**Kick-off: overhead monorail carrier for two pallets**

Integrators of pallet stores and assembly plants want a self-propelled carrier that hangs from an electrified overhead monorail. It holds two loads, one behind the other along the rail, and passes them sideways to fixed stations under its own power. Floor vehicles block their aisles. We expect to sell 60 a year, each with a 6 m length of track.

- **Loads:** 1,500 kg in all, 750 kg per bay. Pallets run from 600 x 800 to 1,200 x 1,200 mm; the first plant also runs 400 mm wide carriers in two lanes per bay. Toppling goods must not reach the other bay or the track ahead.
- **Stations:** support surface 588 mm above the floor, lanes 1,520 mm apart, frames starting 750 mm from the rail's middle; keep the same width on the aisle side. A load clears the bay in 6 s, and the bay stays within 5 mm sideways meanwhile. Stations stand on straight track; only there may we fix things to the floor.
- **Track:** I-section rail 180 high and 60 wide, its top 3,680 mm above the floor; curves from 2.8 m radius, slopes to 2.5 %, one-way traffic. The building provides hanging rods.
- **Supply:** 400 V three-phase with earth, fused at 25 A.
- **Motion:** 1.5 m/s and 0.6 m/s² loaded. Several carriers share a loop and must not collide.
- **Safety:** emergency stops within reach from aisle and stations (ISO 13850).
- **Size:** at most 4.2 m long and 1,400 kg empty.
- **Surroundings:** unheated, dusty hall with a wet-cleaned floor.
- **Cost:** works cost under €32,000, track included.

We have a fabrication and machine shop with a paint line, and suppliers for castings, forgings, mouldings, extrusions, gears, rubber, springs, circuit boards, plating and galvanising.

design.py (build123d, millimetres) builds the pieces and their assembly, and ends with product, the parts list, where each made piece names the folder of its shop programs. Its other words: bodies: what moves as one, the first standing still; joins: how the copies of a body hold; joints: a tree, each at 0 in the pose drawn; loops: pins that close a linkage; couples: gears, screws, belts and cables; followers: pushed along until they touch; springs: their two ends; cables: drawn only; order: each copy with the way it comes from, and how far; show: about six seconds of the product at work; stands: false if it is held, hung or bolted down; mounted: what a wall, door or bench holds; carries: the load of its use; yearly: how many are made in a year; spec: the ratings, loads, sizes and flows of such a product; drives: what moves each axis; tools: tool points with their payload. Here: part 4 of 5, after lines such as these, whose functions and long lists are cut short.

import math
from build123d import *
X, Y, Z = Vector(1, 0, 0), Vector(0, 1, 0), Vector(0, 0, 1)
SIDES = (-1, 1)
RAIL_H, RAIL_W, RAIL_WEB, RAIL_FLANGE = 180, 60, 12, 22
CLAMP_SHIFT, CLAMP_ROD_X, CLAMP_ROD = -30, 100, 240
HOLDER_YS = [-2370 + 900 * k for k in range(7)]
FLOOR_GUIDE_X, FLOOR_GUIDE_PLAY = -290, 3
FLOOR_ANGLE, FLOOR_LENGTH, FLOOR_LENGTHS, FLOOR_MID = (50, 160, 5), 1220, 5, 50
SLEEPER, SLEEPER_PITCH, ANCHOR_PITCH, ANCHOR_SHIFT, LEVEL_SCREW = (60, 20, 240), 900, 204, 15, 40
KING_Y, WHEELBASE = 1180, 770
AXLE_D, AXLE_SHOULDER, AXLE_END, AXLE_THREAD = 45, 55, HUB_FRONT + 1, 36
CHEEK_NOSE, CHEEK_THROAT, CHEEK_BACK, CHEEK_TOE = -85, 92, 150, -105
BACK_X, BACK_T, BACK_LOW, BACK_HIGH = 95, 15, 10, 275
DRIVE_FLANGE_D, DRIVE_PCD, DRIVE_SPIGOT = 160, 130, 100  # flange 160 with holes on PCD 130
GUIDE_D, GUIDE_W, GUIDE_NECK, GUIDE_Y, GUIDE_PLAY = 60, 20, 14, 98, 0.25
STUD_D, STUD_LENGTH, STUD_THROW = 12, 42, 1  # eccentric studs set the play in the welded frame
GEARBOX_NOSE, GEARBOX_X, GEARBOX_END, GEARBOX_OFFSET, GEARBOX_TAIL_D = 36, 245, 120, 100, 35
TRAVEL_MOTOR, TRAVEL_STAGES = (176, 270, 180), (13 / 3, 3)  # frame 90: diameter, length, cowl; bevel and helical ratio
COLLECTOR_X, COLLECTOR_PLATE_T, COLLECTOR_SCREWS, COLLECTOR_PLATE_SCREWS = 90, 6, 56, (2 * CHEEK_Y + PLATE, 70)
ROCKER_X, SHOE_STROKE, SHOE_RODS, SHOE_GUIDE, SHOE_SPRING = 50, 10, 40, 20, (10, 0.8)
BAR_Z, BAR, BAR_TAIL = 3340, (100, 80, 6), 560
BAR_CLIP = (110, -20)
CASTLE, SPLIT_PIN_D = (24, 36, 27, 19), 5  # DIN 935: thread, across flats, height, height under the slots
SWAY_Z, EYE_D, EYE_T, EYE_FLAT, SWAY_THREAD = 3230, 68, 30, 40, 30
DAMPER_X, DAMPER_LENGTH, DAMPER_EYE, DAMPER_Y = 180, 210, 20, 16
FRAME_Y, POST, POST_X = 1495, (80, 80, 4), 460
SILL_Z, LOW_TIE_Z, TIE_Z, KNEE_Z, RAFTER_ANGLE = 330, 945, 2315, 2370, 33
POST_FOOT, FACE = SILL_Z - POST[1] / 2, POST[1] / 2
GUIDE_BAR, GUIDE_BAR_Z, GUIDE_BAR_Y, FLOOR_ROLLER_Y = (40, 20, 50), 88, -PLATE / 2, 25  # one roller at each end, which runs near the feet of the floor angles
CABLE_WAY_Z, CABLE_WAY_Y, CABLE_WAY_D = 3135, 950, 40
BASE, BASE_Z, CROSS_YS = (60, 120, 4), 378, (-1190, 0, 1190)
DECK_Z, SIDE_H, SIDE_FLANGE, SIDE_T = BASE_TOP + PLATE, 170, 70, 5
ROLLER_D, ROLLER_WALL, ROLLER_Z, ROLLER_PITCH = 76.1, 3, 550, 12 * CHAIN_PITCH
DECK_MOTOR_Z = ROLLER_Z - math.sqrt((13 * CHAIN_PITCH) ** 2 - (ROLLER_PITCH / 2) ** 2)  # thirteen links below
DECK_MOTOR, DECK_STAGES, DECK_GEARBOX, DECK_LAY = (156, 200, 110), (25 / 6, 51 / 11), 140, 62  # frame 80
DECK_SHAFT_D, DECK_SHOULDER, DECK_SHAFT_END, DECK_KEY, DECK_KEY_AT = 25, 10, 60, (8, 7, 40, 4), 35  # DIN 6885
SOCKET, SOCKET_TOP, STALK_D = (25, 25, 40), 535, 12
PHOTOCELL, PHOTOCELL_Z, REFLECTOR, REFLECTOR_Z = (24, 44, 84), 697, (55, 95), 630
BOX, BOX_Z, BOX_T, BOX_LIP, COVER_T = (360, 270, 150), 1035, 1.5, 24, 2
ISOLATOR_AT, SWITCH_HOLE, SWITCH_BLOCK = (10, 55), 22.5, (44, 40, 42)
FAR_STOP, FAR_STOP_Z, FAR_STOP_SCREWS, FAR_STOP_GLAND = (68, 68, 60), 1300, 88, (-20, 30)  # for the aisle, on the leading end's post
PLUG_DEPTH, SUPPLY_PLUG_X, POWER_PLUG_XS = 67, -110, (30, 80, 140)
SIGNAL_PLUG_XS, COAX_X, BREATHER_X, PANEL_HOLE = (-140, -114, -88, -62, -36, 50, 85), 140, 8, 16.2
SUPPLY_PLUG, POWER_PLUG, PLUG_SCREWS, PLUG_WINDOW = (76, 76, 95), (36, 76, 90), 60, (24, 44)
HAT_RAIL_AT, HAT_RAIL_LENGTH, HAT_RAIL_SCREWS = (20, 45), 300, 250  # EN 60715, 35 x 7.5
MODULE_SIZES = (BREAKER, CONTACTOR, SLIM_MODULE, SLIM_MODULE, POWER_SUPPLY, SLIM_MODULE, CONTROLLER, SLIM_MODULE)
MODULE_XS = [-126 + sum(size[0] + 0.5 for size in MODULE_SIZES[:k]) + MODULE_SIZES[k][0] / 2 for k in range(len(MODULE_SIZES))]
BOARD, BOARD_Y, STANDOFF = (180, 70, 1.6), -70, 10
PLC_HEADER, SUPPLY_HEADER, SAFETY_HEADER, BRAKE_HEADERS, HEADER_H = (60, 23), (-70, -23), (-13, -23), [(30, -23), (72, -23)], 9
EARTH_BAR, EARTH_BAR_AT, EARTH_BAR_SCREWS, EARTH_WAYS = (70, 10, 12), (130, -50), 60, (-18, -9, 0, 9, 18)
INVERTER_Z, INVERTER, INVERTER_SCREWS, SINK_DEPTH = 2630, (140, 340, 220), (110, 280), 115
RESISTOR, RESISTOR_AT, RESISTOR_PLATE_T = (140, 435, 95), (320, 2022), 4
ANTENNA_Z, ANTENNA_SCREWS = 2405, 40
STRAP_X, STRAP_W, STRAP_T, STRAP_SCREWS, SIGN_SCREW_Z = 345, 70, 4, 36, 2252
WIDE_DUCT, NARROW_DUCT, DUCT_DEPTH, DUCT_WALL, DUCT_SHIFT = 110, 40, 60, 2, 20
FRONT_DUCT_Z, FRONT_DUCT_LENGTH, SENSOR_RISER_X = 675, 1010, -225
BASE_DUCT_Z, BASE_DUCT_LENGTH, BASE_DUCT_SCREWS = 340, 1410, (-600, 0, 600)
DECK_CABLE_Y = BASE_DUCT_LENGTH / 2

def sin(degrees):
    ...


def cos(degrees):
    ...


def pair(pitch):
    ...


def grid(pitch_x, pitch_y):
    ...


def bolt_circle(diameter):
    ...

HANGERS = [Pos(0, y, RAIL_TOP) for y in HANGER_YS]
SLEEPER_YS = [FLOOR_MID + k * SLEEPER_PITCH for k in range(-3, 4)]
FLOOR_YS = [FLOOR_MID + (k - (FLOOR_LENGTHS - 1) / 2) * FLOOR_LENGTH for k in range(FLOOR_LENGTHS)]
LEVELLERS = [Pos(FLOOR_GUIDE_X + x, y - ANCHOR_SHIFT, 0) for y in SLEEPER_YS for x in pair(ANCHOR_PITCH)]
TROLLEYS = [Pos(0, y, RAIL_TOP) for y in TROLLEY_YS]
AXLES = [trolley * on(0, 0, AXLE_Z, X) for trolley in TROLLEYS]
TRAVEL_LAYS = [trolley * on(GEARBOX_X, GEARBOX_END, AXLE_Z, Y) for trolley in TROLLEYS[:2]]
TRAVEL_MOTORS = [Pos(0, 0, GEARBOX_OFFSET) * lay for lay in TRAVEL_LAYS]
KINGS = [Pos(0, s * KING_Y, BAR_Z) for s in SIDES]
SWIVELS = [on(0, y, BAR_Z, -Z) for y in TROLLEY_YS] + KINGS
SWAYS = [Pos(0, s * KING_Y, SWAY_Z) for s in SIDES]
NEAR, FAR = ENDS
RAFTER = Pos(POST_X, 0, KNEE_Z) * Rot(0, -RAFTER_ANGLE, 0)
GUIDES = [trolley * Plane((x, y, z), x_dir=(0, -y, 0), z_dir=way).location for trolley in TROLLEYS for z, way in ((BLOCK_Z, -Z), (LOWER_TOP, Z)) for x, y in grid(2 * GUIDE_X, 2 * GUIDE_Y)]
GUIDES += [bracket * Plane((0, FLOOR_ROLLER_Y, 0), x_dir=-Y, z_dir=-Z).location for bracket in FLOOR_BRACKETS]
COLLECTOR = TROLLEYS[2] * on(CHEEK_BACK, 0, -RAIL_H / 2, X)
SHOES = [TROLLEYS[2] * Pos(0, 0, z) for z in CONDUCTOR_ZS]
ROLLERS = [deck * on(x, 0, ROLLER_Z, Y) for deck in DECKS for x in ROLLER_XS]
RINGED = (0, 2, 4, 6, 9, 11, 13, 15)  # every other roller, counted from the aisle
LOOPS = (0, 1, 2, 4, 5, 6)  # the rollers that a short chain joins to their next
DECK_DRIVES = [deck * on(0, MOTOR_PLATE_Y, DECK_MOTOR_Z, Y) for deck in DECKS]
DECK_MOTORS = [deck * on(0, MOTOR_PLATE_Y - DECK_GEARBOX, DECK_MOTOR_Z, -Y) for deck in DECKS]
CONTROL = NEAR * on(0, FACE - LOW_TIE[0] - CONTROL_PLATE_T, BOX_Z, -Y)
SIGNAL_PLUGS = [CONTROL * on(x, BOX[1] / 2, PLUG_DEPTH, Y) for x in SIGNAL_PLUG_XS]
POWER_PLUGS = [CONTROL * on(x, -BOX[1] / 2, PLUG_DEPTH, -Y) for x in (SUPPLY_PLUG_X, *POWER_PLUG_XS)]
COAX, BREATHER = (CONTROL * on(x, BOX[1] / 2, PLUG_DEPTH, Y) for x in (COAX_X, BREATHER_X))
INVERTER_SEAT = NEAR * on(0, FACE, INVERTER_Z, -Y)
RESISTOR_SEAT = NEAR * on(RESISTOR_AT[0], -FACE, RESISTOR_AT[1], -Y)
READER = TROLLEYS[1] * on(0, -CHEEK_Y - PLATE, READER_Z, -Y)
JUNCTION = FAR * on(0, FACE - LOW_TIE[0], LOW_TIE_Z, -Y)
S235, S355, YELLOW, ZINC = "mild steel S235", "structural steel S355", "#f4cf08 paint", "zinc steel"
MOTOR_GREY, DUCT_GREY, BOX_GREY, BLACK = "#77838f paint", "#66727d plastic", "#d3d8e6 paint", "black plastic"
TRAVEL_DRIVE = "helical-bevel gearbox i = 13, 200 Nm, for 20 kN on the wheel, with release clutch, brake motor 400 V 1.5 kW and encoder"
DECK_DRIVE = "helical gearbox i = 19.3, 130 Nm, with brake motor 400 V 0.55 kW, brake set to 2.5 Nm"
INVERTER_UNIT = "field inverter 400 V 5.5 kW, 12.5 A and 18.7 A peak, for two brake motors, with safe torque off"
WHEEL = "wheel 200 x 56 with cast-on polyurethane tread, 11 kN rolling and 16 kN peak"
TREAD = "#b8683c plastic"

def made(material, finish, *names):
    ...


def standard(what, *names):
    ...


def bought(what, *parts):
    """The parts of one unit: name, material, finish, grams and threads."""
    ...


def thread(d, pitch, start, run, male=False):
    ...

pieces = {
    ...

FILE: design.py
    **made("steel DC01", BOX_GREY, "Box chassis", "Isolator side", "Button side", "Box cover"),
    **made("galvanised steel DX51D", ZINC, "Inverter plate", "Resistor plate", "Strap"),
    **made("aluminium 5052-H32", "white paint", "Number plate"),
    **made("PVC", DUCT_GREY, "Front duct", "Front lid", "Base duct", "Base lid", "Post duct", "Post lid", "Rafter duct", "Rafter lid"),
    **made("FR4", "green plastic", "Interface board"),
    **made("free-cutting steel 11SMnPb30", ZINC, "Sway shim"),
    **standard("ISO4762 M3x6", "Board screw"),
    **standard("ISO4762 M4x8", "Clip screw", "Post screw", "Stop box screw"),
    **standard("ISO4762 M4x10", "Socket screw"),
    **standard("ISO4762 M4x20", "Earth bar screw"),
    **standard("ISO4762 M5x10", "Strap screw", "Resistor plate screw"),
    **standard("ISO4762 M5x12", "Reader screw", "Antenna screw", "Sensor screw", "Junction screw"),
    **standard("ISO4762 M6x12", "Panel screw"),
    **standard("ISO4762 M6x16", "Collector screw", "Inverter screw"),
    **standard("ISO4762 M8x20", "Motor screw"),
    **standard("ISO4762 M8x25", "Brace screw"),
    **standard("ISO4762 M10x16", "Deck screw"),
    **standard("ISO4762 M10x20", "Stirrup screw", "Sprocket screw"),
    **standard("ISO4762 M10x25", "Beam screw", "Base screw", "Stub screw"),
    **standard("ISO4762 M10x30", "Rail screw"),
    **standard("ISO4762 M10x160", "Saddle screw"),
    **standard("ISO4762 M12x20", "Roller screw"),
    **standard("ISO4762 M12x30", "Drive screw"),
    **standard("ISO4762 M16x35", "Wheel screw"),
    **standard("ISO4017 M10x25", "Control plate screw"),
    **standard(f"ISO4017 M12x{LEVEL_SCREW}", "Levelling screw"),
    **standard("ISO7380 M4x6", "Box screw", "Resistor screw", "Duct screw"),
    **standard("ISO7380 M4x8", "Cover screw", "Hat rail screw"),
    **standard("ISO7380 M5x8", "Guard screw", "Case screw", "Frame earth screw"),
    **standard("ISO7380 M5x10", "Inverter plate screw"),
    **standard("ISO7380 M5x16", "Sign screw", "Earth screw"),
    **standard("ISO7380 M6x16", "Mesh screw"),
    **standard("ISO7380 M8x20", "Holder screw"),
    **standard("ISO4026 M6x6", "Stalk screw"),
    **standard("ISO4026 M8x25", "Ring screw"),
    **standard(f"ROD M12x{CLAMP_ROD}", "Clamp rod"),
    **standard("ISO7040 M5", "Sign nut", "Earth nut"),
    **standard("ISO7040 M12", "Clamp nut", "Guide nut"),
    **standard("ISO7040 M10", "Saddle nut"),
    **standard("ISO7040 M16", "Sway nut"),
    **standard("ISO4032 M12", "Levelling nut"),
    **standard("ISO2338 12x24", "Base dowel", "Beam dowel"),
    **standard("ISO7089 M10", "Rail washer", "Control plate washer"),
    **standard("ISO7089 M8", "Motor washer"),
    **standard("CLINCH M4", "Clinch nut"),
    **standard("STUD M5x12", "Earth stud"),
    **standard(f"STANDOFF M3x{STANDOFF}", "Standoff"),
    **bought("shoulder screw ISO 7379 12 x 20", ("Damper screw", "steel", "blackened steel", 44, thread(10, 1.5, (0, 0, 0), Z * -16, male=True))),
    **bought("castle nut DIN 935 M24, class 8", ("Swivel nut", "steel", ZINC, 130, thread(CASTLE[0], 3, (0, 0, 0), Z * CASTLE[3]))),
    "Split pin": {**bought("split pin ISO 1234 5 x 45", ("Split pin", "mild steel S235", ZINC, 8))["Split pin"], "set": True},
    **bought("grease nipple DIN 71412 A M6", ("Grease nipple", "steel", ZINC, 3, thread(6, 1, (0, 0, 0), Z * -5.5, male=True))),
    **bought("V-ring seal V-60A", ("Swivel seal", "rubber NBR", "black rubber", 5)),
    **bought("shaft end washer 17 x 55 x 6", ("Wheel washer", "steel C45", ZINC, 100)),
    **bought("thick washer DIN 6340 17 x 45 x 6", ("Sway washer", "steel C45", "blackened steel", 64)),
    **bought("circlip DIN 472 42 x 1.75", ("Sway circlip", "spring steel", "blackened steel", 6)),
    **bought("mudguard washer 6.4 x 40 x 2", ("Mesh washer", "steel", ZINC, 19)),
    **bought("shaft end washer 11 x 40 x 5", ("Sprocket washer", "steel C45", ZINC, 46)),
    **bought("parallel key DIN 6885 A 14 x 9 x 50", ("Wheel key", "steel C45", "steel", 46)),
    **bought("parallel key DIN 6885 A 8 x 7 x 40", ("Sprocket key", "steel C45", "steel", 17)),
    **bought("rolled beam HEA 180, 6 m", ("Girder", S235, "#8195b0 paint", 213000)),
    **bought("insulated conductor bar 500 V 100 A, 6 m", ("Phase sheath", "PVC", "orange plastic", 860), ("Earth sheath", "PVC", "green plastic", 860), ("Conductor", "copper", "copper", 3200)),
    **bought("four-pole clip for conductor bars, with a brass insert", ("Conductor holder", "PA6-GF30", "red plastic", 55, thread(8, 1.25, (RAIL_WEB / 2, 0, -RAIL_H / 2), X * 11))),
    **bought("four-pole clip-on line feed 400 V 25 A with socket and brass insert", ("Line feed", "PA6-GF30", BLACK, 180, thread(8, 1.25, (RAIL_WEB / 2, 0, -RAIL_H / 2), X * 11))),
    **bought("self-adhesive barcode tape 47 wide", ("Code tape", "PET", "white plastic", 110)),
    **bought("polyurethane guide roller 60 x 20 with sealed bearing and eccentric M12 stud",
             ("Guide stud", "steel", "steel", 180, thread(STUD_D, 1.75, (STUD_THROW, 0, -16), Z * (16 - STUD_LENGTH), male=True)), ("Guide roller", "polyurethane", "#3a2c24 plastic", 110)),
    **bought(f"drive {WHEEL}, bore 45 with keyway", ("Wheel hub", "ductile iron", "#c9ccd2 paint", 5400), ("Tyre", "polyurethane rubber", TREAD, 450)),
    **bought(f"idler {WHEEL}, on two sealed ball bearings 6209-2RS", ("Idler hub", "aluminium", "aluminium", 1900), ("Idler tyre", "polyurethane rubber", TREAD, 450), ("Idler spacer", "steel", "steel", 120),
             ("Idler inner ring", "bearing steel 100Cr6", "steel", 150), ("Idler outer ring", "bearing steel 100Cr6", "steel", 270)),
    **bought(TRAVEL_DRIVE, ("Travel gearbox", "cast iron", MOTOR_GREY, 17000, *[thread(12, 1.75, (x, y, BACK_X + BACK_T), Z * 20) for x, y in bolt_circle(DRIVE_PCD)]),
             ("Travel shaft", "alloy steel 42CrMo4", "steel", 7800, thread(16, 2, (0, 0, AXLE_END), Z * AXLE_THREAD)), ("Travel layshaft", "steel", "steel", 2300),
             ("Travel motor", "aluminium", MOTOR_GREY, 4500), ("Travel stator", "steel", "copper", 8000), ("Travel rotor", "steel", "steel", 7000),
             ("Travel brake", "steel", "blackened steel", 3500), ("Travel encoder", "aluminium", BLACK, 300), ("Travel cowl", "steel", MOTOR_GREY, 1200)),
    **bought(DECK_DRIVE, ("Deck gearbox", "aluminium", MOTOR_GREY, 3300, *[thread(8, 1.25, (x, y, 0), Z * -14) for x, y in bolt_circle(DRIVE_PCD)]),
             ("Deck shaft", "steel C45", "steel", 2000, thread(10, 1.5, (0, 0, DECK_SHAFT_END), Z * -22)), ("Deck layshaft", "steel", "steel", 1200),
             ("Deck motor", "aluminium", MOTOR_GREY, 3000), ("Deck stator", "steel", "copper", 4200), ("Deck rotor", "steel", "steel", 3800),
             ("Deck brake", "steel", "blackened steel", 2200), ("Deck cowl", "steel", MOTOR_GREY, 700)),
    **bought("sealed ball bearing 88504, 20 x 47 x 14 with long inner ring", ("Roller inner ring", "bearing steel 100Cr6", "steel", 45), ("Roller outer ring", "bearing steel 100Cr6", "steel", 75)),
    **bought("thrust ball bearing 51108", ("Thrust seat", "bearing steel 100Cr6", "steel", 45), ("Thrust race", "bearing steel 100Cr6", "steel", 75)),
    **bought("maintenance-free spherical plain bearing GE 25 UK-2RS", ("Sway ball", "bearing steel 100Cr6", "steel", 62), ("Sway race", "bearing steel 100Cr6", "steel", 55)),
    **bought("hydraulic damper, 19 tube, 60 stroke, with rubber-bushed eyes", ("Damper tube", "steel", "black paint", 300), ("Damper rod", "steel", "chrome", 110)),
    **bought("four-pole current collector 400 V 40 A with double shoes, each pair pressed with 10 N over a stroke of 20, and free by 7 up and down",
             ("Collector", "PA6-GF30", BLACK, 500, thread(23, 1, (CHEEK_BACK + 10, 0, -RAIL_H / 2), X * 12, male=True), *[thread(6, 1, (CHEEK_BACK, y, -RAIL_H / 2), X * -12) for y in pair(COLLECTOR_SCREWS)]),
             ("Collector arm", "PA6-GF30", BLACK, 55), ("Collector spring", "spring steel", "steel", 2)),
    **bought("keyed M23 power plug 400 V 28 A", ("Collector plug", "zinc", "chrome", 110, thread(23, 1, (0, 0, 10), Z * 13))),
    **bought("barcode position sensor 24 V 4 W", ("Code reader", "aluminium", BLACK, 380)),
    **bought("welded wire mesh 30 x 100 x 3, cut to size", ("Mesh", S235, YELLOW, 7500)),
    **bought("weld-in double sprocket 10B-1, 16 teeth, with bearing seat", ("Roller sprocket", S355, "steel", 1200)),
    **bought("sprocket 10B-1, 16 teeth, bore 25 with keyway", ("Motor sprocket", "steel C45", "steel", 1300)),
    **bought("roller chain 10B-1, 40 links", ("Roller chain", "steel", "blackened steel", 600)),
    **bought("roller chain 10B-1, 54 links", ("Motor chain", "steel", "blackened steel", 810)),
    **bought("retro-reflective photocell 24 V 1 W on a 12 mm rod", ("Photocell", "ABS", "#d3202a plastic", 100, thread(6, 1, (0, 0, 0), Z * 14)),
             ("Photocell stalk", "stainless steel 304", "steel", 190, thread(6, 1, (0, 0, PHOTOCELL_Z - SOCKET_TOP), Z * 12, male=True))),
    **bought("double-sided prism reflector on a 12 mm rod", ("Reflector", "acrylic", "white plastic", 70, thread(6, 1, (0, 0, 0), Z * 14)),
             ("Reflector stalk", "stainless steel 304", "steel", 130, thread(6, 1, (0, 0, REFLECTOR_Z - SOCKET_TOP), Z * 12, male=True))),
    **bought("ring cable lug DIN 46234 5-6", ("Earth lug", "copper", "tin", 2)),
    **bought("earth terminal bar, five ways of 4 mm2", ("Earth bar", "brass", "brass", 60)),
    **bought("top-hat rail EN 60715 35 x 7.5", ("Hat rail", "steel", ZINC, 110)),
    **bought("clip-on circuit breaker, three poles, 400 V 16 A", ("Breaker", "PA6", "light grey plastic", 350)),
    **bought("clip-on contactor 400 V 25 A with mirror contact, coil 24 V", ("Contactor", "PA6", "dark grey plastic", 450)),
    **bought("clip-on reversing motor starter 400 V 2.4 A with starting ramp and overload trip, control 24 V", ("Deck starter", "PA6", "dark grey plastic", 220)),
    **bought("clip-on power supply 400 V to 24 V 5 A", ("Power supply", "aluminium", "aluminium", 550)),
    **bought("clip-on two-channel safety relay 24 V 2 W with four outputs and monitored reset", ("Safety relay", "PA6", "yellow plastic", 180)),
    **bought("clip-on PLC 24 V 8 W with CAN bus", ("Controller", "PC", "dark grey plastic", 320)),
    **bought("clip-on Wi-Fi client 24 V 4 W", ("Radio client", "PC", "light grey plastic", 200)),
    **bought("panel display 24 V 3 W with spring clips", ("Display", "PC", BLACK, 180)),
    **bought("panel isolator switch 400 V 25 A", ("Isolator knob", "PA6", "white plastic", 70, thread(22, 1, (0, 0, 0), Z * -14, male=True)), ("Isolator", "PA6", BLACK, 130, thread(22, 1, (0, 0, -BOX_T), Z * -14))),
    **bought("emergency stop button 24 V with two contacts", ("Stop button", "PA6", "red plastic", 35, thread(22, 1, (0, 0, 0), Z * -14, male=True)), ("Stop contacts", "PA6", BLACK, 60, thread(22, 1, (0, 0, -BOX_T), Z * -14))),
    **bought("enclosure for an emergency stop button, with two contacts 24 V", ("Stop box", "PC", "yellow plastic", 140, thread(22, 1, (0, 0, FAR_STOP[2]), Z * -14))),
    **bought("reset push button 24 V", ("Reset button", "PA6", "blue plastic", 20, thread(22, 1, (0, 0, 0), Z * -14, male=True)), ("Reset contact", "PA6", BLACK, 40, thread(22, 1, (0, 0, -BOX_T), Z * -14))),
    **bought("enclosure breather, thread 16 x 1.5", ("Breather", "PA6", BLACK, 20, thread(16, 1.5, (0, 0, 0), Z * -10, male=True))),
    **bought("type N bulkhead jack 50 ohm", ("Coax socket", "brass", "chrome", 40, thread(16, 1.06, (0, 0, 0), Z * -10, male=True), thread(16, 1.06, (0, 0, 5), Z * 10, male=True))),
    **bought("lock nut for a type N bulkhead jack", ("Coax nut", "brass", "chrome", 4, thread(16, 1.06, (0, 0, 0), Z * 4))),
    **bought("type N cable plug 50 ohm with boot", ("Coax plug", "brass", "black paint", 35, thread(16, 1.06, (0, 0, 5), Z * 11))),
    **bought("keyed M12 panel socket", ("Signal socket", "brass", "chrome", 25, thread(16, 1.5, (0, 0, 0), Z * -10, male=True), thread(12, 1, (0, 0, 4), Z * 10, male=True))),
    **bought("lock nut for panel socket, thread 16 x 1.5", ("Socket nut", "brass", "chrome", 4, thread(16, 1.5, (0, 0, 0), Z * 4))),
    **bought("keyed M12 cable plug", ("Signal plug", "PA6", BLACK, 18, thread(12, 1, (0, 0, 4), Z * 11))),
    **bought("latching supply connector 400 V 35 A", ("Supply socket", "PA6-GF30", BLACK, 180, *[thread(4, 0.7, (0, y, 0), Z * 12) for y in pair(PLUG_SCREWS)]), ("Supply plug", "PA6-GF30", BLACK, 260)),
    **bought("latching motor connector 400 V 16 A", ("Power socket", "aluminium", "#aeb2ba paint", 110, *[thread(4, 0.7, (0, y, 0), Z * 12) for y in pair(PLUG_SCREWS)]), ("Power plug", "aluminium", "#aeb2ba paint", 170)),
    **bought(INVERTER_UNIT, ("Inverter base", "aluminium", "aluminium", 6500, *[thread(6, 1, (x, y, 0), Z * 14) for x, y in grid(*INVERTER_SCREWS)]),
             ("Inverter cover", "aluminium", "#22262b paint", 2200), ("Inverter terminals", "aluminium", "#22262b paint", 1600), ("Bus plug", "PA6", BLACK, 150)),
    **bought("braking resistor 100 ohm with thermal switch, in a louvred cage", ("Resistor", "galvanised steel DX51D", ZINC, 4200)),
    **bought("Wi-Fi antenna with brass inserts", ("Antenna", "ABS", BLACK, 150, *[thread(5, 0.8, (x, 0, 0), Z * 12) for x in pair(ANTENNA_SCREWS)])),
    **bought("optical distance sensor 24 V 3 W with brass inserts", ("Distance sensor", "ABS", BLACK, 250, *[thread(5, 0.8, (x, 0, 0), Z * 12) for x in pair(STRAP_SCREWS)])),
    **bought("sensor junction box with six M12 plugs", ("Junction box", "PA6", BLACK, 220)),
    **bought("push rivet for a 4 hole", ("Lid rivet", "PA6", DUCT_GREY, 0.2)),
    **bought("snap-in grommet for a 40 hole", ("Grommet", "rubber EPDM", "black rubber", 6)),
    **bought("snap-in grommet for a 16 hole", ("Duct grommet", "rubber EPDM", "black rubber", 2)),
    **bought("strain relief clamp for a 12 cable", ("Cable clamp", "PA6", "grey plastic", 9)),
    **bought("rubber sleeve 44 x 3, cut to length", ("Cable sleeve", "rubber EPDM", "black rubber", 13)),
    **bought("cable clip 36", ("Cable clip", "PA6", "grey plastic", 7)),
}


# ---------------------------------------------------------------- bodies, joins and joints


def of(k, *kinds):
    """The copies in the k-th of several like sets; a kind is a name, or a name and its count in one set."""
    counted = [(kind, 1) if isinstance(kind, str) else kind for kind in kinds]
    return [f"{name}-{k * count + n + 1}" for name, count in counted for n in range(count)]


def one(name, k=0):
    return f"{name}-{k + 1}"


def put(names, way=None, travel=100):
    return {"put": [names] if isinstance(names, str) else names, **({"from": tuple(way), "travel": travel} if way else {})}


def lead(names, *moves):
    return {**put(names), "path": [tuple(move) for move in moves]}


def group(name, *steps):
    return {"group": name, "steps": list(steps)}


def placed(steps):
    return [name for step in steps for name in (placed(step["steps"]) if "group" in step else step["put"]) if name[0] != "@"]


def point(place, x=0, y=0, z=0):
    return tuple((place * Pos(x, y, z)).position)


def hinge(name, parent, child, place, axis, **more):
    return {"name": name, "type": "hinge", "on": parent, "moves": child, "at": point(place), "axis": tuple(axis), **more}


def join(how, first, *others):
    return [[other, first, how] for other in others]


TRAVEL = (-900, 1550)  # the circuit is endless, has no end stops and runs toward +y only; this is what one rail length allows
SWIVEL_RANGE, KING_RANGE = (-12, 12), (-30, 30)
SWAY_ANGLE = math.degrees(FLOOR_GUIDE_PLAY / (SWAY_Z - GUIDE_BAR_Z + GUIDE_NECK + GUIDE_W))

bodies, joins, loops, couples, followers, springs = {"track": ["Rail-1"]}, [], [], [], [], []
joints = [
    {"name": "travel", "type": "slide", "on": "track", "moves": "trolley 1", "at": point(TROLLEYS[0]), "axis": tuple(Y), "range": TRAVEL},
    hinge("swivel 1", "trolley 1", "bar 1", SWIVELS[0], Z, range=SWIVEL_RANGE),
    hinge("swivel 2", "bar 1", "trolley 2", SWIVELS[1], Z, range=SWIVEL_RANGE),
    hinge("king pin 1", "bar 1", "king pin 1", KINGS[0], Z, range=KING_RANGE),
    hinge("sway", "king pin 1", "hanger", SWAYS[0], Y, range=(-SWAY_ANGLE, SWAY_ANGLE)),  # both spherical bearings also nod where a slope begins
    hinge("far sway", "hanger", "king pin 2", SWAYS[1], Y, range=(-SWAY_ANGLE, SWAY_ANGLE)),
    hinge("king pin 2", "king pin 2", "bar 2", KINGS[1], Z, range=KING_RANGE),
    hinge("swivel 3", "bar 2", "trolley 3", SWIVELS[2], Z, range=SWIVEL_RANGE),
    hinge("swivel 4", "bar 2", "trolley 4", SWIVELS[3], Z, range=SWIVEL_RANGE),
]


def add_rotor(name, parent, place, axis, names):
    bodies[name] = names
    joints.append(hinge(name, parent, name, place, axis))


# Screws and studs in tapped holes are set with medium threadlocker, which is not listed as a join

# Track
for k in range(len(HANGERS)):
    joins += join("weld", one("Rail hanger", k), *of(k, "Hanger foot", "Clamp bar"))
for name in ("Hanger strut-1", "Hanger brace-1"):
    joins += join("weld", name, "Rail hanger-3", "Rail hanger-4")
SHEATHS = of(0, ("Phase sheath", 3), "Earth sheath")
for name in SHEATHS:
    joins += join("clamp", name, *of(0, ("Conductor holder", len(HOLDER_YS)), "Line feed"))  # sprung clips whose barbs are left out
for k, middle in enumerate(FLOOR_YS):
    sleepers = [one("Sleeper", n) for n, y in enumerate(SLEEPER_YS) if abs(y - middle) < (FLOOR_LENGTH + SLEEPER[0]) / 2]
    for name, before in zip(of(k, ("Floor angle", 2)), of(k - 1, ("Floor angle", 2)) if k else of(0, ("Entry wing", 2))):
        joins += join("weld", name, before, *sleepers)
joins += join("glue", "Rail-1", "Code tape-1")

# Trolleys
TRAVEL_CASE = ("Travel gearbox", "Travel motor", "Travel stator", "Travel brake", "Travel encoder", "Travel cowl")
PIN_END = ("Thrust race", "Collar", "Swivel seal", "Swivel nut", "Split pin")
for k in range(4):
    trolley, wheel = f"trolley {k + 1}", f"wheel {k + 1}"
    bodies[trolley] = of(k, ("Cheek", 2), "Back plate", "Lower plate", ("Roller block", 4), "Swivel pin", *PIN_END,
                         ("Stirrup", 2), ("Stirrup screw", 4), ("Guide stud", 8), ("Guide nut", 8), ("Drive screw", 4))
    if k < 2:
        bodies[trolley] += of(k, *TRAVEL_CASE)
        add_rotor(wheel, trolley, AXLES[k], -X, of(k, "Tyre", "Wheel hub", "Wheel key", "Wheel washer", "Wheel screw", "Travel shaft"))
        joins += join("press", *of(k, "Travel shaft", "Wheel hub"))  # drawn on by the shaft's end thread, which spares the gearbox's bearings
        add_rotor(f"travel layshaft {k + 1}", trolley, TRAVEL_LAYS[k], Y, of(k, "Travel layshaft"))
        add_rotor(f"travel rotor {k + 1}", trolley, TRAVEL_MOTORS[k], Y, of(k, "Travel rotor"))
        couples += [{"follows": f"travel layshaft {k + 1}", "drive": wheel, "ratio": TRAVEL_STAGES[0], "between": of(k, "Travel layshaft", "Travel shaft"), "unit": True},
                    {"follows": f"travel rotor {k + 1}", "drive": f"travel layshaft {k + 1}", "ratio": -TRAVEL_STAGES[1], "between": of(k, "Travel rotor", "Travel layshaft"), "unit": True}]
    else:
        bodies[trolley] += of(k - 2, "Idler axle", ("Idler inner ring", 2), "Idler spacer") + of(k, "Wheel washer", "Wheel screw")
        add_rotor(wheel, trolley, AXLES[k], -X, of(k - 2, "Idler tyre", "Idler hub", ("Idler outer ring", 2)))
    couples.insert(0, {"follows": wheel, "drive": "travel", "between": [bodies[wheel][0], "Rail-1"], "friction": True})  # the first two wheels drive the travel
    for side in (2 * k, 2 * k + 1):
        joins += join("weld", one("Cheek", side), *of(k, "Back plate", "Lower plate"), *of(side, ("Roller block", 2)))
    joins += join("press", one("Lower plate", k), one("Swivel pin", k))
bodies["trolley 2"] += of(0, "Code reader", ("Reader screw", 2))
bodies["trolley 3"] += of(0, "Collector plate", "Collector", "Collector plug", ("Collector screw", 6), ("Collector spring", len(SHOES)))
for k, place in enumerate(SHOES):
    shoe = f"shoe {k + 1}"
    bodies[shoe] = of(k, "Collector arm")
    joints.append({"name": shoe, "type": "slide", "on": "trolley 3", "moves": shoe, "at": point(place, COLLECTOR_X), "axis": tuple(X), "range": (-SHOE_STROKE, SHOE_STROKE)})
    followers.append({"joint": shoe, "between": of(k, "Collector arm", "Conductor"), "toward": -1})
    springs.append({"copy": one("Collector spring", k), "from": ["trolley 3", point(place, COLLECTOR_X)], "to": [shoe, point(place, ROCKER_X)]})
for k, place in enumerate(GUIDES):
    add_rotor(f"guide roller {k + 1}", f"trolley {k // 8 + 1}" if k < 32 else "hanger", place * Pos(0, 0, GUIDE_NECK + GUIDE_W / 2), Z, of(k, "Guide roller"))

for k in range(1, 4):
    loops += [{"between": ["track", f"trolley {k + 1}"], "type": "slot", "at": point(TROLLEYS[k], 0, y, -RAIL_FLANGE / 2), "axis": tuple(Z), "along": tuple(Y)} for y in pair(2 * GUIDE_Y)]

# Load bars, king pins and dampers
BAR_CLIPS = of(0, "Cable clip", "Cable clamp")
for k in range(2):
    king, tube, rod = f"king pin {k + 1}", f"damper tube {k + 1}", f"damper rod {k + 1}"
    bodies[f"bar {k + 1}"] = of(k, "Load bar", "Bar cap", "Bow", "Clip screw") + [BAR_CLIPS[k]]
    for n in (2 * k, 2 * k + 1, 4 + k):
        bodies[f"bar {k + 1}"] += of(n, "Boss", "Bush", "Thrust seat", "Grease nipple")
        joins += join("weld", one("Load bar", k), one("Boss", n)) + join("press", one("Boss", n), one("Bush", n)) + join("press", *of(n, "Collar", "Swivel seal"))
    bodies[king] = of(k, "King pin", "Damper arm", "Sway race", "Sway circlip", "Damper screw") + of(4 + k, *PIN_END)
    bodies[tube], bodies[rod] = of(k, "Damper tube"), of(k, "Damper rod")
    joins += join("weld", one("Load bar", k), *of(k, "Bar cap", "Bow")) + join("weld", one("King pin", k), one("Damper arm", k)) + join("press", one("King pin", k), one("Sway race", k))
    joins += join("snap", one("King pin", k), one("Sway circlip", k)) + join("weld", "Top beam-1", *of(k, "Beam flange", ("Sway lug", 2), "Damper bracket"))
    eye = SWAYS[k] * Pos(DAMPER_X, DAMPER_Y, 0)
    joints += [hinge(f"damper eye {k + 1}", "hanger", tube, eye * Pos(0, 0, -DAMPER_LENGTH), Y, range=(-2, 2)),
               {"name": f"damper stroke {k + 1}", "type": "slide", "on": tube, "moves": rod, "at": point(eye, z=-DAMPER_LENGTH / 2), "axis": tuple(Z), "range": (-30, 30)}]
    loops.append({"between": [rod, king], "at": point(eye), "axis": tuple(Y)})

# End frames, base, middle frame and panels
for k in range(2):
    for n, side in enumerate((2 * k, 2 * k + 1)):
        joins += join("weld", one("Post", side), *of(k, "Sill", "Tie", "Low tie"), *of(side, "Rafter", "Post foot", "Tie gusset"), one("Spacer", 4 * k + n), one("Spacer", 4 * k + n + 2))
        joins += join("weld", one("Rafter", side), one("Head", k), one("Mesh tab", side)) + join("weld", one("Mesh tab", side), one("Spacer", 16 + side))
        joins += join("weld", one("Low tie", k), *of(side, "Tie bush", "Tie gusset")) + join("weld", one("Base brace", side), one("Cross tube", 2 * k), one("Brace bar", k))
        joins += join("weld", one("Base tube", (n + k) % 2), one("Base flange", side))
        joins += join("press", *of(side, "Base flange", "Base dowel")) + join("press", one("Beam flange", k), one("Beam dowel", side))
    joins += join("weld", one("Head", k), *of(k, "Head cap", "Head arm", "Head flange")) + join("weld", *of(k, "Sill", "Sill bar"))
    joins += join("weld", *of(k, "Guide plate", "Sill", "Guide bar", ("Guide gusset", 2))) + join("weld", *of(k, "Sill", ("Guide gusset", 2)))
    joins += join("weld", one("Base tube", k), *of(0, ("Cross tube", 3)), *of(k, ("Pad", 4))) + join("weld", "Cross tube-2", one("Stub pad", k))
    joins += join("weld", one("Stub", k), one("Stub foot", k), "Cross member-1")
    joins += join("weld", one("Cross member", k), "Middle post-1", *of(4 + k, ("Spacer", 2)), *of(6 + k, ("Spacer", 2)))
joins += join("weld", "Cross member-2", "Saddle plate-1")
for k in range(4):
    for name in of(k, ("Panel stile", 2)):
        joins += join("weld", name, *of(k, ("Panel rail", 4)))
    joins += join("weld", *of(k, "Mesh", ("Panel stile", 2), ("Panel rail", 4)))
    joins += join("weld", one("Panel apron", k), one("Panel rail", 4 * k))

# Decks
DECK_CASE = ("Deck gearbox", "Deck motor", "Deck stator", "Deck brake", "Deck cowl")
for k, place in enumerate(ROLLERS):
    rings = of(RINGED.index(k), ("Guide ring", 3), ("Ring screw", 3)) if k in RINGED else []
    add_rotor(f"roller {k + 1}", "hanger", place, Y, of(k, "Roller tube", "Roller hub", "Roller sprocket", ("Roller outer ring", 2)) + rings)
    joins += join("weld", one("Roller tube", k), *of(k, "Roller hub", "Roller sprocket"))
    joins += join("press", one("Roller hub", k), one("Roller outer ring", 2 * k)) + join("press", one("Roller sprocket", k), one("Roller outer ring", 2 * k + 1))
for k in range(2):
    deck = f"deck {k + 1}"
    add_rotor(deck, "hanger", DECK_DRIVES[k], Y, of(k, "Deck shaft", "Motor sprocket", "Sprocket key", "Sprocket washer", "Sprocket screw"))
    add_rotor(f"deck layshaft {k + 1}", "hanger", DECK_DRIVES[k] * Pos(DECK_LAY, 0, 0), Y, of(k, "Deck layshaft"))
    add_rotor(f"deck rotor {k + 1}", "hanger", DECK_MOTORS[k], Y, of(k, "Deck rotor"))
    couples += [{"follows": f"deck layshaft {k + 1}", "drive": deck, "ratio": -DECK_STAGES[0], "between": of(k, "Deck layshaft", "Deck shaft"), "unit": True},
                {"follows": f"deck rotor {k + 1}", "drive": f"deck layshaft {k + 1}", "ratio": -DECK_STAGES[1], "between": of(k, "Deck rotor", "Deck layshaft"), "unit": True}]
    for n in (8 * k + 3, 8 * k + 4):
        couples.append({"follows": f"roller {n + 1}", "drive": deck, "between": [one("Roller sprocket", n), one("Motor sprocket", k)], "belt": one("Motor chain", k)})
    for driver, follower in ((3, 2), (2, 1), (1, 0), (4, 5), (5, 6), (6, 7)):
        couples.append({"follows": f"roller {8 * k + follower + 1}", "drive": f"roller {8 * k + driver + 1}", "belt": one("Roller chain", 6 * k + LOOPS.index(min(driver, follower))),
                        "between": [one("Roller sprocket", 8 * k + follower), one("Roller sprocket", 8 * k + driver)]})
    for name in of(k, ("Deck side", 2)):
        joins += join("weld", name, *of(k, ("Deck tie", 4)))
    joins += join("weld", one("Motor plate", k), *of(k, ("Deck tie", 4))[1:3], *of(k, "Chain case", "Lower guard")) + join("weld", *of(k, "Lower guard", ("Deck tie", 4)))
    joins += join("weld", one("Deck side", 2 * k), *of(k, ("Guard end", 2)))
SOCKETS = {"Deck side-1": of(2, ("Stalk socket", 4)), "Deck side-2": of(0, ("Stalk socket", 4)), "Deck side-4": of(1, ("Stalk socket", 4)) + of(6, ("Stalk socket", 2))}
for name, sockets in SOCKETS.items():
    joins += join("weld", name, *sockets)

# Electrics
DEVICES = of(0, "Breaker", "Contactor", ("Deck starter", 2), "Power supply", "Safety relay", "Controller", "Radio client")
joins += join("weld", *of(0, "Box chassis", "Isolator side", "Button side")) + join("press", *of(0, "Box chassis", ("Clinch nut", 4), ("Standoff", 6)))
joins += join("snap", "Hat rail-1", *DEVICES) + join("snap", "Box cover-1", "Display-1") + join("press", "Box cover-1", "Earth stud-1") + join("glue", "Head flange-1", "Cable sleeve-1")
joins += join("snap", "Top beam-1", "Grommet-1", "Grommet-2") + join("snap", "Head-1", "Grommet-3")
for k in range(2):
    joins += join("snap", *of(k, "Base duct", "Duct grommet"))
for k, name in enumerate(of(0, "Front duct", "Post duct", "Rafter duct", ("Base duct", 2))):
    lid = name.replace("duct", "lid")
    joins += join("snap", name, lid) + join("snap", lid, one("Lid rivet", k))


# ---------------------------------------------------------------- order of assembly
# Each weldment is machined and coated before anything is fitted to it, and cables are laid before their lids and covers go on


def trolley_steps(k):
    steps = [put(one("Lower plate", k)), put(of(k, ("Cheek", 2))[0], -Y), put(one("Back plate", k), Y, 300), put(of(k, ("Cheek", 2))[1], Y)]
    steps += [lead(of(k, ("Roller block", 4)), Z * -40, X * -250), put(one("Swivel pin", k), Z, 800)]
    for n in (2, 3, 6, 7, 0, 1, 4, 5):
        way = -Z if n < 4 else Z
        steps += [lead(of(8 * k + n, "Guide stud", "Guide roller"), way * (STUD_LENGTH + 2), X * -250), put(one("Guide nut", 8 * k + n), -way, 400)]
    if k < 2:
        steps += [group(f"drive {k + 1}", put(of(k, *TRAVEL_CASE, "Travel shaft", "Travel layshaft", "Travel rotor")), put(one("Wheel key", k), Y)), put(f"@drive {k + 1}", X, 250)]
        wheel = of(k, "Wheel hub", "Tyre")
    else:
        steps.append(put(one("Idler axle", k - 2), X, 250))
        wheel = of(k - 2, "Idler hub", "Idler tyre", ("Idler outer ring", 2), ("Idler inner ring", 2), "Idler spacer")
    steps += [put(of(k, ("Drive screw", 4)), -X, 250), put(wheel, -X, 200), put(one("Wheel washer", k), -X), put(one("Wheel screw", k), -X)]
    if k == 1:
        steps += [put("Code reader-1", -Y), put(of(0, ("Reader screw", 2)), -Y)]
    if k == 2:
        screws = of(0, ("Collector screw", 6))
        steps += [group("collector", put(of(0, "Collector", ("Collector arm", 4), ("Collector spring", 4))), put("Collector plate-1", X), put(screws[:2], X)),
                  put("@collector", X, 200), put(screws[2:], X), put("Collector plug-1", X)]
    return steps


def swivel_steps(k, way):
    steps = [put(of(k, "Thrust seat", "Thrust race"), way), *[put(name, way) for name in of(k, "Collar", "Swivel seal", "Swivel nut")]]
    return steps + [put(one("Split pin", k), Y * -way.Z, 60), put(one("Grease nipple", k), -X)]


def bogie_steps(k):
    steps = [put(one("Load bar", k)), put(of(k, ("Boss", 2)), -Z, 150), put(one("Boss", 4 + k), Z, 150), put(one("Bow", k), Y * SIDES[k], 200), put(one("Bar cap", k), Y * -SIDES[k]),
             put(of(k, ("Bush", 2)), Z, 150), put(one("Bush", 4 + k), -Z, 150), put(BAR_CLIPS[k], X), put(one("Clip screw", k), X),
             group(f"king pin {k + 1}", put(one("King pin", k)), put(one("Damper arm", k), X), put(of(k, "Sway race", "Sway ball"), Y), put(one("Sway circlip", k), Y),
                   put(one("Sway shim", 2 * k), -Y), put(one("Sway shim", 2 * k + 1), Y)),
             put(f"@king pin {k + 1}", -Z, 250), *swivel_steps(4 + k, Z)]
    for n in (2 * k, 2 * k + 1):
        steps += [group(f"trolley {n + 1}", *trolley_steps(n)), put(f"@trolley {n + 1}", Z, 900), *swivel_steps(n, -Z), put(of(n, ("Stirrup", 2)), -Z, 300),
                  put(of(2 * n, ("Stirrup screw", 2)), -Y, 40), put(of(2 * n + 1, ("Stirrup screw", 2)), Y, 40)]
    return steps


def roller_steps(k, way):
    steps = [put(one("Roller tube", k)), put(one("Roller hub", k), -way), put(one("Roller sprocket", k), way)]
    if k in RINGED:
        steps += [put(name, -way, 1300) for name in of(RINGED.index(k), ("Guide ring", 3))[::-1]] + [put(of(RINGED.index(k), ("Ring screw", 3)), -Z)]
    return steps + [put(of(2 * k, "Roller outer ring", "Roller inner ring"), -way), put(one("Roller shaft", k), way, 1400), put(of(2 * k + 1, "Roller outer ring", "Roller inner ring"), way)]


def deck_steps(k):
    way = Y * -SIDES[k]
    chain_side, plain_side = of(k, ("Deck side", 2))
    steps = [put(plain_side), put(of(k, ("Deck tie", 4)), way), put(one("Motor plate", k), -Z), put(one("Lower guard", k), way, 150), put(chain_side, way),
             put(one("Chain case", k), -Z, 200), put(of(k, ("Guard end", 2)), Z, 200), put(SOCKETS[plain_side], -way)]
    steps += [put(SOCKETS[chain_side], way)] if chain_side in SOCKETS else []
    steps += [lead(of(k, *DECK_CASE, "Deck shaft", "Deck layshaft", "Deck rotor"), way * -70, Z * -250),
              put(of(k, ("Motor washer", 4)), way), put(of(k, ("Motor screw", 4)), way, 150), lead(one("Sprocket key", k), X * (-10 * SIDES[k]), way * 150),
              put(one("Motor sprocket", k), way), put(one("Sprocket washer", k), way), put(one("Sprocket screw", k), way)]
    for n in range(8 * k, 8 * k + 8):
        steps += [group(f"roller {n + 1}", *roller_steps(n, way)), put(f"@roller {n + 1}", Z, 200), put(one("Roller screw", 2 * n), -way), put(one("Roller screw", 2 * n + 1), way)]
    steps += [{"put": [name], "in_place": "threaded"} for name in of(k, "Motor chain", ("Roller chain", 6))]
    steps += [put(one("Case cover", k), way), put(of(k, ("Case screw", 2)), way)]
    steps += [put(of(n, "Photocell", "Photocell stalk"), Z, 200) for n in range(4 * k, 4 * k + 4)]
    steps += [put(of(n, "Reflector", "Reflector stalk"), Z, 200) for n in (range(4), range(4, 6))[k]]
    for side, outward in ((plain_side, -way), (chain_side, way)):
        steps += [put([name.replace("socket", "screw") for name in SOCKETS[side]], outward, 30)] if side in SOCKETS else []
    return steps


def end_frame_steps(k):
    inward, right = Y * -SIDES[k], X * -SIDES[k]
    steps = [put(one("Post", 2 * k)), put(of(k, "Sill", "Low tie", "Tie"), right), put(one("Post", 2 * k + 1), right), put(of(k, ("Rafter", 2)), Z), put(one("Head", k), Z, 300),
             put(one("Head cap", k), Z), put(one("Head arm", k), right), put(of(k, ("Mesh tab", 2)), inward), put(of(k, "Head flange", "Sill bar", ("Post foot", 2), ("Tie gusset", 2)), inward),
             put(of(k, ("Spacer", 4), ("Tie bush", 2)) + of(8 + k, ("Spacer", 2)), inward), *[put(name, -Z, 150) for name in of(k, "Guide plate", ("Guide gusset", 2), "Guide bar")],
             put(of(32 + k, "Guide stud", "Guide roller"), -Z), lead(one("Guide nut", 32 + k), Z * 30, inward * 100), lead(one("Strap", k), X * STRAP_X, Z * 130, inward * -150)]
    return steps + [put(of(k, ("Strap screw", 2)), -inward)]


box_steps = [
    put("Box chassis-1"), put(of(0, ("Clinch nut", 4)), Y, 30), put(of(0, ("Standoff", 6)), Y), put("Isolator side-1", -X), put("Button side-1", X),
    put(of(0, ("Signal socket", 7), "Breather", "Coax socket"), Z), lead(of(0, ("Socket nut", 8), "Coax nut"), Z * -30, Y * -200), put(of(0, ("Signal plug", 7), "Coax plug"), Z),
    put(of(0, "Supply socket", "Supply plug"), -Z), *[put(of(k, "Power socket", "Power plug"), -Z) for k in range(3)], lead(of(0, ("Socket screw", 8)), Z * 40, Y * -200),
    put("Isolator knob-1", -X), lead("Isolator-1", X * 20, Y * -200), put("Stop button-1", X), lead("Stop contacts-1", X * -20, Z * 40, Y * -200),
]
cover_steps = [put("Box cover-1"), put("Earth stud-1", -Y), put("Earth lug-4", Y), put("Earth nut-2", Y), put("Display-1", -Y)]

control_steps = [
    put("Cable sleeve-1", Y), put("Earth lug-2", Z), put("Frame earth screw-1", Z),
    put("Control plate-1", -Y), put(of(0, ("Control plate washer", 2)), -Y), put(of(0, ("Control plate screw", 2)), -Y),
    group("box", *box_steps), put("@box", -Y, 200), put(of(0, ("Box screw", 4)), -Y, 200),
    put("Earth lug-1", -Y, 200), put("Earth screw-1", -Y, 200), put("Earth lug-3", Y), put("Earth nut-1", Y),
    put("Earth bar-1", -Y, 200), put(of(0, ("Earth bar screw", 2)), -Y, 200), put("Reset button-1", X), lead("Reset contact-1", X * -20, Y * -200),
    put("Hat rail-1", -Y, 200), put(of(0, ("Hat rail screw", 2)), -Y, 200), *[put(name, -Y, 200) for name in DEVICES],
    put("Interface board-1", -Y, 200), put(of(0, ("Board screw", 6)), -Y, 200), group("cover", *cover_steps), put("@cover", -Y, 200), put(of(0, ("Cover screw", 4)), -Y),
    put("Inverter plate-1", Y), put(of(0, ("Inverter plate screw", 4)), Y), put(of(0, "Inverter base", "Inverter cover", "Inverter terminals", "Bus plug"), -Y, 200),
    put(of(0, ("Inverter screw", 4)), Y), put("Resistor plate-1", -Y), put(of(0, ("Resistor plate screw", 2), ("Post screw", 3)), -Y), put(["Resistor-1", "Antenna-1"], -Y),
    put(of(0, ("Resistor screw", 4)), -Y, 150), put(of(0, ("Antenna screw", 2)), Y, 150), put("Number plate-1", -Y), put(of(0, ("Sign screw", 2)), -Y),
    put(of(0, ("Sign nut", 2)), Y), put("Grommet-3", X, 400), put(of(0, "Front duct", "Post duct", "Rafter duct"), -Y),
    put(of(0, ("Duct screw", 7)), -Y), put(of(0, "Front lid", "Post lid", "Rafter lid"), -Y), put("Lid rivet-1", -Z, 30), put("Lid rivet-2", X, 30),
    put("Lid rivet-3", Vector(cos(RAFTER_ANGLE), 0, sin(RAFTER_ANGLE)), 30), put("Cable clip-2", -X), put("Clip screw-3", -X),
]
sensor_steps = [put(["Distance sensor-1", "Junction box-1", "Stop box-1"], Y), put(of(0, ("Sensor screw", 2)), -Y), put(of(0, ("Junction screw", 2), ("Stop box screw", 2)), Y), put("Stop button-2", Y)]
middle_steps = [
    put("Middle post-1"), put("Cross member-1", -Z), put("Cross member-2", Z), put("Saddle plate-1", Z), put(of(0, ("Stub", 2)), -Z), put(of(0, ("Stub foot", 2)), -Z),
    put(of(2, ("Spacer", 4)), Y), put(of(3, ("Spacer", 4)), -Y),
]
beam_steps = [put("Top beam-1"), put("Beam flange-1", -Y), put("Beam flange-2", Y), put(of(0, ("Damper bracket", 2)), X), put(of(0, ("Sway lug", 4)), Z, 150),
              put(of(0, ("Beam dowel", 2)), -Y), put(of(1, ("Beam dowel", 2)), Y), put(of(0, ("Grommet", 2)), X)]
hanger_steps = [put("Base tube-1"), put(of(0, ("Cross tube", 3)), X), put("Base tube-2", X), put(of(0, ("Pad", 8), ("Stub pad", 2)), Z)]
for k, s in enumerate(SIDES):
    hanger_steps += [put(of(k, ("Base brace", 2), ("Base flange", 2)), Y * s, 300), put(one("Brace bar", k), Y * s), put(of(k, ("Base dowel", 2)), Y * s)]
for k, s in enumerate(SIDES):
    hanger_steps += [group(f"deck {k + 1}", *deck_steps(k)), put(f"@deck {k + 1}", Z, 500), put(of(k, ("Deck screw", 2)) + of(2 + k, ("Deck screw", 2)), Z, 250),
                     put(one("Chain guard", k), Z, 150), lead(of(k, ("Guard screw", 3)), Y * (-s * 20), Z * 100)]
hanger_steps += [
    group("middle frame", *middle_steps), put("@middle frame", Z, 400), put(of(0, ("Stub screw", 4)), Z, 200),
    group("top beam", *beam_steps), put("@top beam", Z, 200), put("Saddle plate-2", Z), put(of(0, ("Saddle screw", 4)), Z, 200), put(of(0, ("Saddle nut", 4)), -Z),
]
for k, (s, fittings) in enumerate(zip(SIDES, (control_steps, sensor_steps))):
    hanger_steps += [group(f"end frame {k + 1}", *end_frame_steps(k), *fittings), put(f"@end frame {k + 1}", Y * s, 400),
                     put(of(k, ("Base screw", 10), ("Brace screw", 2)), Y * s, 200), lead(of(k, ("Beam screw", 6)), Y * (-s * 30), Z * 300)]
hanger_steps += [put(names, -X, 300) for names in (*of(0, ("Base duct", 2)), of(0, ("Duct screw", 13))[7:])] + [put(of(0, ("Duct grommet", 2)), -Z, 200)]
lid_steps = [put(name, -X, 300) for name in of(0, ("Base lid", 2))] + [put(["Lid rivet-4", "Lid rivet-5"], Z, 30)]
for k, s in enumerate(SIDES):
    hanger_steps += [group(f"bogie {k + 1}", *bogie_steps(k)), put(f"@bogie {k + 1}", Z, 300), put(one("Sway pin", k), -Y), put(one("Sway washer", k), Y, 50), put(one("Sway nut", k), Y, 50),
                     put(of(k, "Damper tube", "Damper rod"), X, 600), put([one("Damper screw", k), one("Damper screw", 2 + k)], Y, 60), put(of(k, ("Mesh washer", 2)), Y * -s, 40)]
for k, way in enumerate((Y, -Y, Y, -Y)):
    left, right = of(k, ("Panel stile", 2))
    hanger_steps += [group(f"panel {k + 1}", put(left), put(of(k, ("Panel rail", 4)), way), put(right, way), put(one("Mesh", k), -way), put(one("Panel apron", k), -Z)),
                     lead(f"@panel {k + 1}", way * 40, X * -1500), put(of(k, ("Panel screw", 4)), way, 60)]
for k, s in enumerate(SIDES):
    hanger_steps += [put(of(2 + k, ("Mesh washer", 2)), Y * -s, 40), put(of(k, ("Mesh screw", 2)), Y * -s, 40)]

order = [put("Girder-1")]
for k in range(len(HANGERS)):
    order += [group(f"rail hanger {k + 1}", put(one("Rail hanger", k)), put(one("Hanger foot", k), X, 200), put(one("Clamp bar", k), Z)), put(f"@rail hanger {k + 1}", -Z)]
order += [
    put(of(1, ("Clamp bar", 6)), Z), put(of(0, ("Clamp rod", 12)), Z, 300), put(of(0, ("Clamp nut", 12)), Z), put(of(1, ("Clamp nut", 12)), -Z), put(["Hanger strut-1", "Hanger brace-1"], -X),
    put("Rail-1", X, 200), put(of(0, ("Rail washer", 12)), X), put(of(0, ("Rail screw", 12)), X), put(of(0, ("Conductor holder", 7), "Line feed"), X), put(of(0, ("Holder screw", 8)), -X),
    *[put([sheath, one("Conductor", k)], X, 200) for k, sheath in enumerate(SHEATHS)], put("Code tape-1", -Z),
    put(of(0, ("Sleeper", 7)), Z), *[put(of(k, ("Floor angle", 2)), Z) for k in range(FLOOR_LENGTHS)], put(of(0, ("Entry wing", 2)), -Y),
    put(of(0, ("Levelling nut", len(LEVELLERS))), Z), put(of(0, ("Levelling screw", len(LEVELLERS))), Z), group("carrier", *hanger_steps), put("@carrier", -Y, 5200), *lid_steps,
]
moving = {name for names in bodies.values() for name in names}
bodies["hanger"] = [name for name in placed(hanger_steps + lid_steps) if name not in moving]


# ---------------------------------------------------------------- cables


def cable(d, finish, *way):
    """A cable along straight runs with round corners; a body's name holds for the points after it."""
    stops = []
    for item in way:
        if isinstance(item, str):
            body = item
        else:
            stops.append((body, Vector(item)))
    runs = [b - a for (_, a), (_, b) in zip(stops, stops[1:])]
    through = [(*stops[0], runs[0].normalized())]
    for (body, corner), before, after in zip(stops[1:], runs, runs[1:]):
        reach = max(3.3 * d * math.tan(math.radians(before.get_angle(after)) / 2), d / 2)
        through += [(body, corner - before.normalized() * reach, before.normalized()), (body, corner + after.normalized() * reach, after.normalized())]
    through.append((*stops[-1], runs[-1].normalized()))
    return {"d": d, "finish": finish, "through": [[body, tuple(at), tuple(heading)] for body, at, heading in through]}


ORANGE, GREY, BLUE, GREEN = "#f0641e plastic", "#a9abb0 plastic", "blue plastic", "green plastic"
FRONT, RISER_X, BASE_LANE_X = -FRAME_Y - FACE, POST_X + DUCT_SHIFT, -POST_X - BASE[0] / 2 - 44


def on_rafter(along, across, out):
    return point(NEAR * RAFTER, DUCT_SHIFT + across, -FACE - out, along)


def in_box(x, y, z):
    return point(CONTROL, x, y, z)


def bar_to_head(s, a, b):
    """From a load bar's clip, in a slack loop beside the king pin, through the top beam and out of the near head; a and b choose the lane."""
    clip_y, clip_z, way_y, way_z = s * (KING_Y - BAR_CLIP[0]), BAR_Z + 10 + b, s * CABLE_WAY_Y - a, CABLE_WAY_Z + b
    return [f"bar {1 + (s > 0)}", (71 + a, clip_y - s * 60, clip_z), (71 + a, clip_y + s * (62 - a), clip_z), "hanger", (320 - a, clip_y + s * (62 - a), clip_z - 40),
            (320 - a, way_y, way_z), (a, way_y, way_z), (a, -FRAME_Y + a, way_z), (140 + 2 * a + b, -FRAME_Y + a, way_z)]


def to_signal_plug(k):
    """From the front trunking up beside the control box and down into a plug on its top."""
    x, y, z = SENSOR_RISER_X, FRONT - 42 + 6 * k, BOX_Z + 240 + 6 * k
    return [(x, y, FRONT_DUCT_Z + 25 - 6 * k), (x, y, z - 60), (x + 50, y, z), (SIGNAL_PLUG_XS[k], y, z), point(SIGNAL_PLUGS[k], z=48)]


def terminal(name, x, y, z):
    """Straight out of the top or bottom of a device on the top-hat rail, to a lane at y."""
    k, middle = DEVICES.index(name), HAT_RAIL_AT[1]
    return [(MODULE_XS[k] + x, level, z) for level in (middle + math.copysign(MODULE_SIZES[k][1] / 2, y - middle), y)]


def socket_pins(x, y, z=PLUG_DEPTH):
    """Straight out of the back of a socket in the box's top or bottom, to a lane at y."""
    return [(x, level, z) for level in (math.copysign(BOX[1] / 2 - 10, y), y)]


def earth_way(k, z):
    return [(EARTH_BAR_AT[0] + EARTH_WAYS[k], EARTH_BAR_AT[1], level) for level in (BOX_T + EARTH_BAR[2], z)]


def button_contacts(at):
    return [(BOX[0] / 2 - BOX_T - SWITCH_BLOCK[2] - out, *at) for out in (0, 25)]


def header(at, z):
    return [(at[0], BOARD_Y + at[1], level) for level in (STANDOFF + BOARD[2] + HEADER_H, z)]


def wire(d, finish, first, last, *between):
    """Cores that run together inside the control box."""
    return cable(d, finish, "hanger", *[in_box(*at) for at in (*first, *between, *last[::-1])])


def jumper(d, finish, y, z, first, last):
    return wire(d, finish, *[terminal(name, x, y, z) for name, x in (first, last)])


# Supply, 400 V 3~ and earth, fused at 25 A in the plant: line feed, conductors, collector, supply cable 4 x 4 mm2, supply plug, isolator, breaker 16 A, contactor.
#   Behind the breaker no core is under 1.5 mm2 and no plug under 16 A. The carrier stands still while a deck runs.
#   Earth: from the supply plug to a screw on bare metal in the box, which bonds cover and frame, and to the earth bar. From the bar to the power supply
#   and the three power sockets, and by a core of its cable to each motor, the inverter and the resistor.
#   Travel motors 2 x 1.5 kW, together 12 A at 87 Hz and 18 A peak, with brakes and encoders: contactor, feed cable 4 x 2.5 mm2 (14 A peak), inverter, one hybrid cable each.
#   Braking resistor: the inverter's chopper, by its own cable; its thermal switch trips the inverter.
#   Deck motors 2 x 0.55 kW, 1.6 A each: contactor, a reversing soft starter with overload trip each, one hybrid cable each.
# Control, 24 V 5 A, from the power supply behind the breaker: controller, radio client, display, safety relay, interface board.
#   Deck starters: 24 V and 0 V through the safety relay; left, right, their common and the trip signal by a lead each from the controller.
#   Deck brakes, 0.8 A each: a relay each on the interface board, two cores of the motor's hybrid cable.
#   Code reader: the inverter's bus plug; the inverter: bus cable to the sixth signal plug; antenna: coaxial cable to the type N jack and the radio client.
# Emergency stop: both channels of the two buttons in series to the safety relay, the far one by four cores of the trunk cable.
#   First cut-off: the contactor, whose mirror contact lies in the reset button's loop.
#   Second cut-off: the inverter's safe torque off by the seventh signal plug, which also drops the travel brakes, and the 24 V of deck starters and deck brakes.
# Cores that run together are one cable, and cable ties and the plugs in the board's headers are left out
cables = [
    cable(12, ORANGE, "trolley 3", point(COLLECTOR, z=62), point(COLLECTOR, z=105), point(TROLLEYS[2], 255, 130, -336.5), *bar_to_head(1, -6.5, -6.5),
          (120.5, FRONT - 50, CABLE_WAY_Z - 6.5), on_rafter(730, 0, 40), on_rafter(0, 0, 40), (RISER_X, FRONT - 40, TIE_Z), (RISER_X, FRONT - 40, FRONT_DUCT_Z - 25),
          (0, FRONT - 46, FRONT_DUCT_Z - 25), (SUPPLY_PLUG_X, FRONT - 30, FRONT_DUCT_Z - 25), point(POWER_PLUGS[0], z=SUPPLY_PLUG[2])),
    cable(12, ORANGE, "hanger", point(POWER_PLUGS[3], z=POWER_PLUG[2]), (POWER_PLUG_XS[2], FRONT - 30, FRONT_DUCT_Z - 5), (RISER_X, FRONT - 24, FRONT_DUCT_Z - 5),
          (RISER_X, FRONT - 24, TIE_Z - 5), on_rafter(60, -34, 24), on_rafter(200, -34, 24), point(INVERTER_SEAT, 200, -140, 145), point(INVERTER_SEAT, 95, -140, 145)),
    cable(8, ORANGE, "hanger", point(INVERTER_SEAT, 50, -INVERTER[1] / 2, 145), point(INVERTER_SEAT, 50, -260, 145), point(RESISTOR_SEAT, -55, 290, 55), point(RESISTOR_SEAT, -55, RESISTOR[1] / 2, 55)),
    cable(6, GREY, "trolley 2", point(READER, 25, -45, 30), point(READER, 64.5, -45, 30), *bar_to_head(-1, -6.5, 6.5), (133.5, FRONT - 16, CABLE_WAY_Z + 6.5), (110, FRONT - 16, 2985),
          (-45, FRONT - 16, 2965), (-105, FRONT - 8, 2840), point(INVERTER_SEAT, -105, 90, 88)),
    cable(6, GREY, "hanger", point(SIGNAL_PLUGS[5], z=48), in_box(SIGNAL_PLUG_XS[5], 210, PLUG_DEPTH), in_box(215, 210, 12), in_box(215, -245, 12), in_box(260, -245, 49),
          (RISER_X - 8, FRONT - 12, BOX_Z - 245), (RISER_X - 8, FRONT - 12, KNEE_Z), on_rafter(60, -8, 12), on_rafter(700, -8, 12), (-40, FRONT - 12, 2950), (-90, FRONT - 8, 2840), point(INVERTER_SEAT, -90, 90, 88)),
    cable(5, GREY, "hanger", point(SIGNAL_PLUGS[6], z=48), in_box(SIGNAL_PLUG_XS[6], 234, PLUG_DEPTH), in_box(235, 234, 12), in_box(235, -271, 12), in_box(280, -271, 60),
          (RISER_X - 11, FRONT - 33, BOX_Z - 271), (RISER_X - 11, FRONT - 33, TIE_Z - 20), (RISER_X - 11, FRONT - 56, TIE_Z + 25), on_rafter(30, 11, 56), on_rafter(50, 11, 30), on_rafter(120, 6, 24),
          on_rafter(690, 6, 24), (-40, FRONT - 24, 2936), (-97, FRONT - 21, 2840), point(INVERTER_SEAT, -97, 90, 101)),
    cable(5, BLACK, "hanger", point(COAX, z=48), in_box(COAX_X, 222, PLUG_DEPTH), in_box(225, 222, 12), in_box(225, -258, 12), in_box(270, -258, 49),
          (RISER_X + 8, FRONT - 12, BOX_Z - 258), (RISER_X + 8, FRONT - 12, TIE_Z - 60), (RISER_X + 8, FRONT - 6.6, TIE_Z + 10), (RISER_X - 50, FRONT - 6.6, TIE_Z + 12),
          point(RESISTOR_SEAT, 0, 308, 25), point(RESISTOR_SEAT, 0, ANTENNA_Z - 30 - RESISTOR_AT[1], 25)),
    cable(7, GREY, "hanger", point(JUNCTION, 0, 20, 16), point(JUNCTION, 0, 60, 16), point(JUNCTION, 120, 60, 52), (BASE_LANE_X, 20 - FRONT, LOW_TIE_Z + 60), (BASE_LANE_X, 20 - FRONT, BASE_DUCT_Z + 20),
          (BASE_LANE_X, 20 - FRAME_Y, BASE_DUCT_Z + 20), (-521, 20 - FRAME_Y, DECK_Z - 25), (-521, 20 - FRAME_Y, ROLLER_Z), (-545, FRONT - 30, FRONT_DUCT_Z + 1), *to_signal_plug(4)),
]
for k, (motor, b) in enumerate(zip(TRAVEL_MOTORS, (-6.5, 6.5))):
    if k:
        drop = [*[point(motor, x, y, 485) for x, y in ((0, -115), (-75, 0), (0, 225))], point(TROLLEYS[1], GEARBOX_X, -150, -25)]
    else:  # beside the cowl, since the next trolley's cheek swings in behind it in a curve
        drop = [point(motor, x, y, 400) for x, y in ((0, -115), (-105, -60), (-105, 60))]
    cables.append(cable(12, ORANGE, f"trolley {k + 1}", point(motor, 0, -115, TRAVEL_MOTOR[1] / 2 + 55), *drop,
                        (GEARBOX_X, drop[-1][1], BAR_Z + 10 + b), *bar_to_head(-1, 6.5, b), (153 + b, FRONT - 72 - 14 * k, CABLE_WAY_Z + b), on_rafter(620, -34, 72 + 14 * k),
                        on_rafter(480, -34 - 14 * k, 20), on_rafter(250 + 50 * k, -34 - 14 * k, 20), point(INVERTER_SEAT, 180, -100 + 40 * k, 145), point(INVERTER_SEAT, 95, -100 + 40 * k, 145)))
for k, (motor, s) in enumerate(zip(DECK_MOTORS, SIDES)):
    x, lane, low, plug_x = -521 + 6 * s, BASE_DUCT_Z - 10 + 12 * k, DECK_MOTOR_Z - 115, POWER_PLUG_XS[k]
    cables.append(cable(10, GREY, "hanger", point(motor, 0, -115, DECK_MOTOR[1] / 2 + 55), (0, s * DECK_CABLE_Y, low), (-520, s * DECK_CABLE_Y, low - 10), (-520, s * DECK_CABLE_Y, lane),
                        (BASE_LANE_X, -1350, lane), (BASE_LANE_X - 12 + 12 * k, 5 - FRAME_Y, lane), (x, 5 - FRAME_Y, DECK_Z - 30), (x, 5 - FRAME_Y, ROLLER_Z),
                        (-550 + 8 * s, FRONT - 20 + 6 * s, FRONT_DUCT_Z - 42), (plug_x, FRONT - 20 + 6 * s, FRONT_DUCT_Z - 42), point(POWER_PLUGS[1 + k], z=POWER_PLUG[2])))
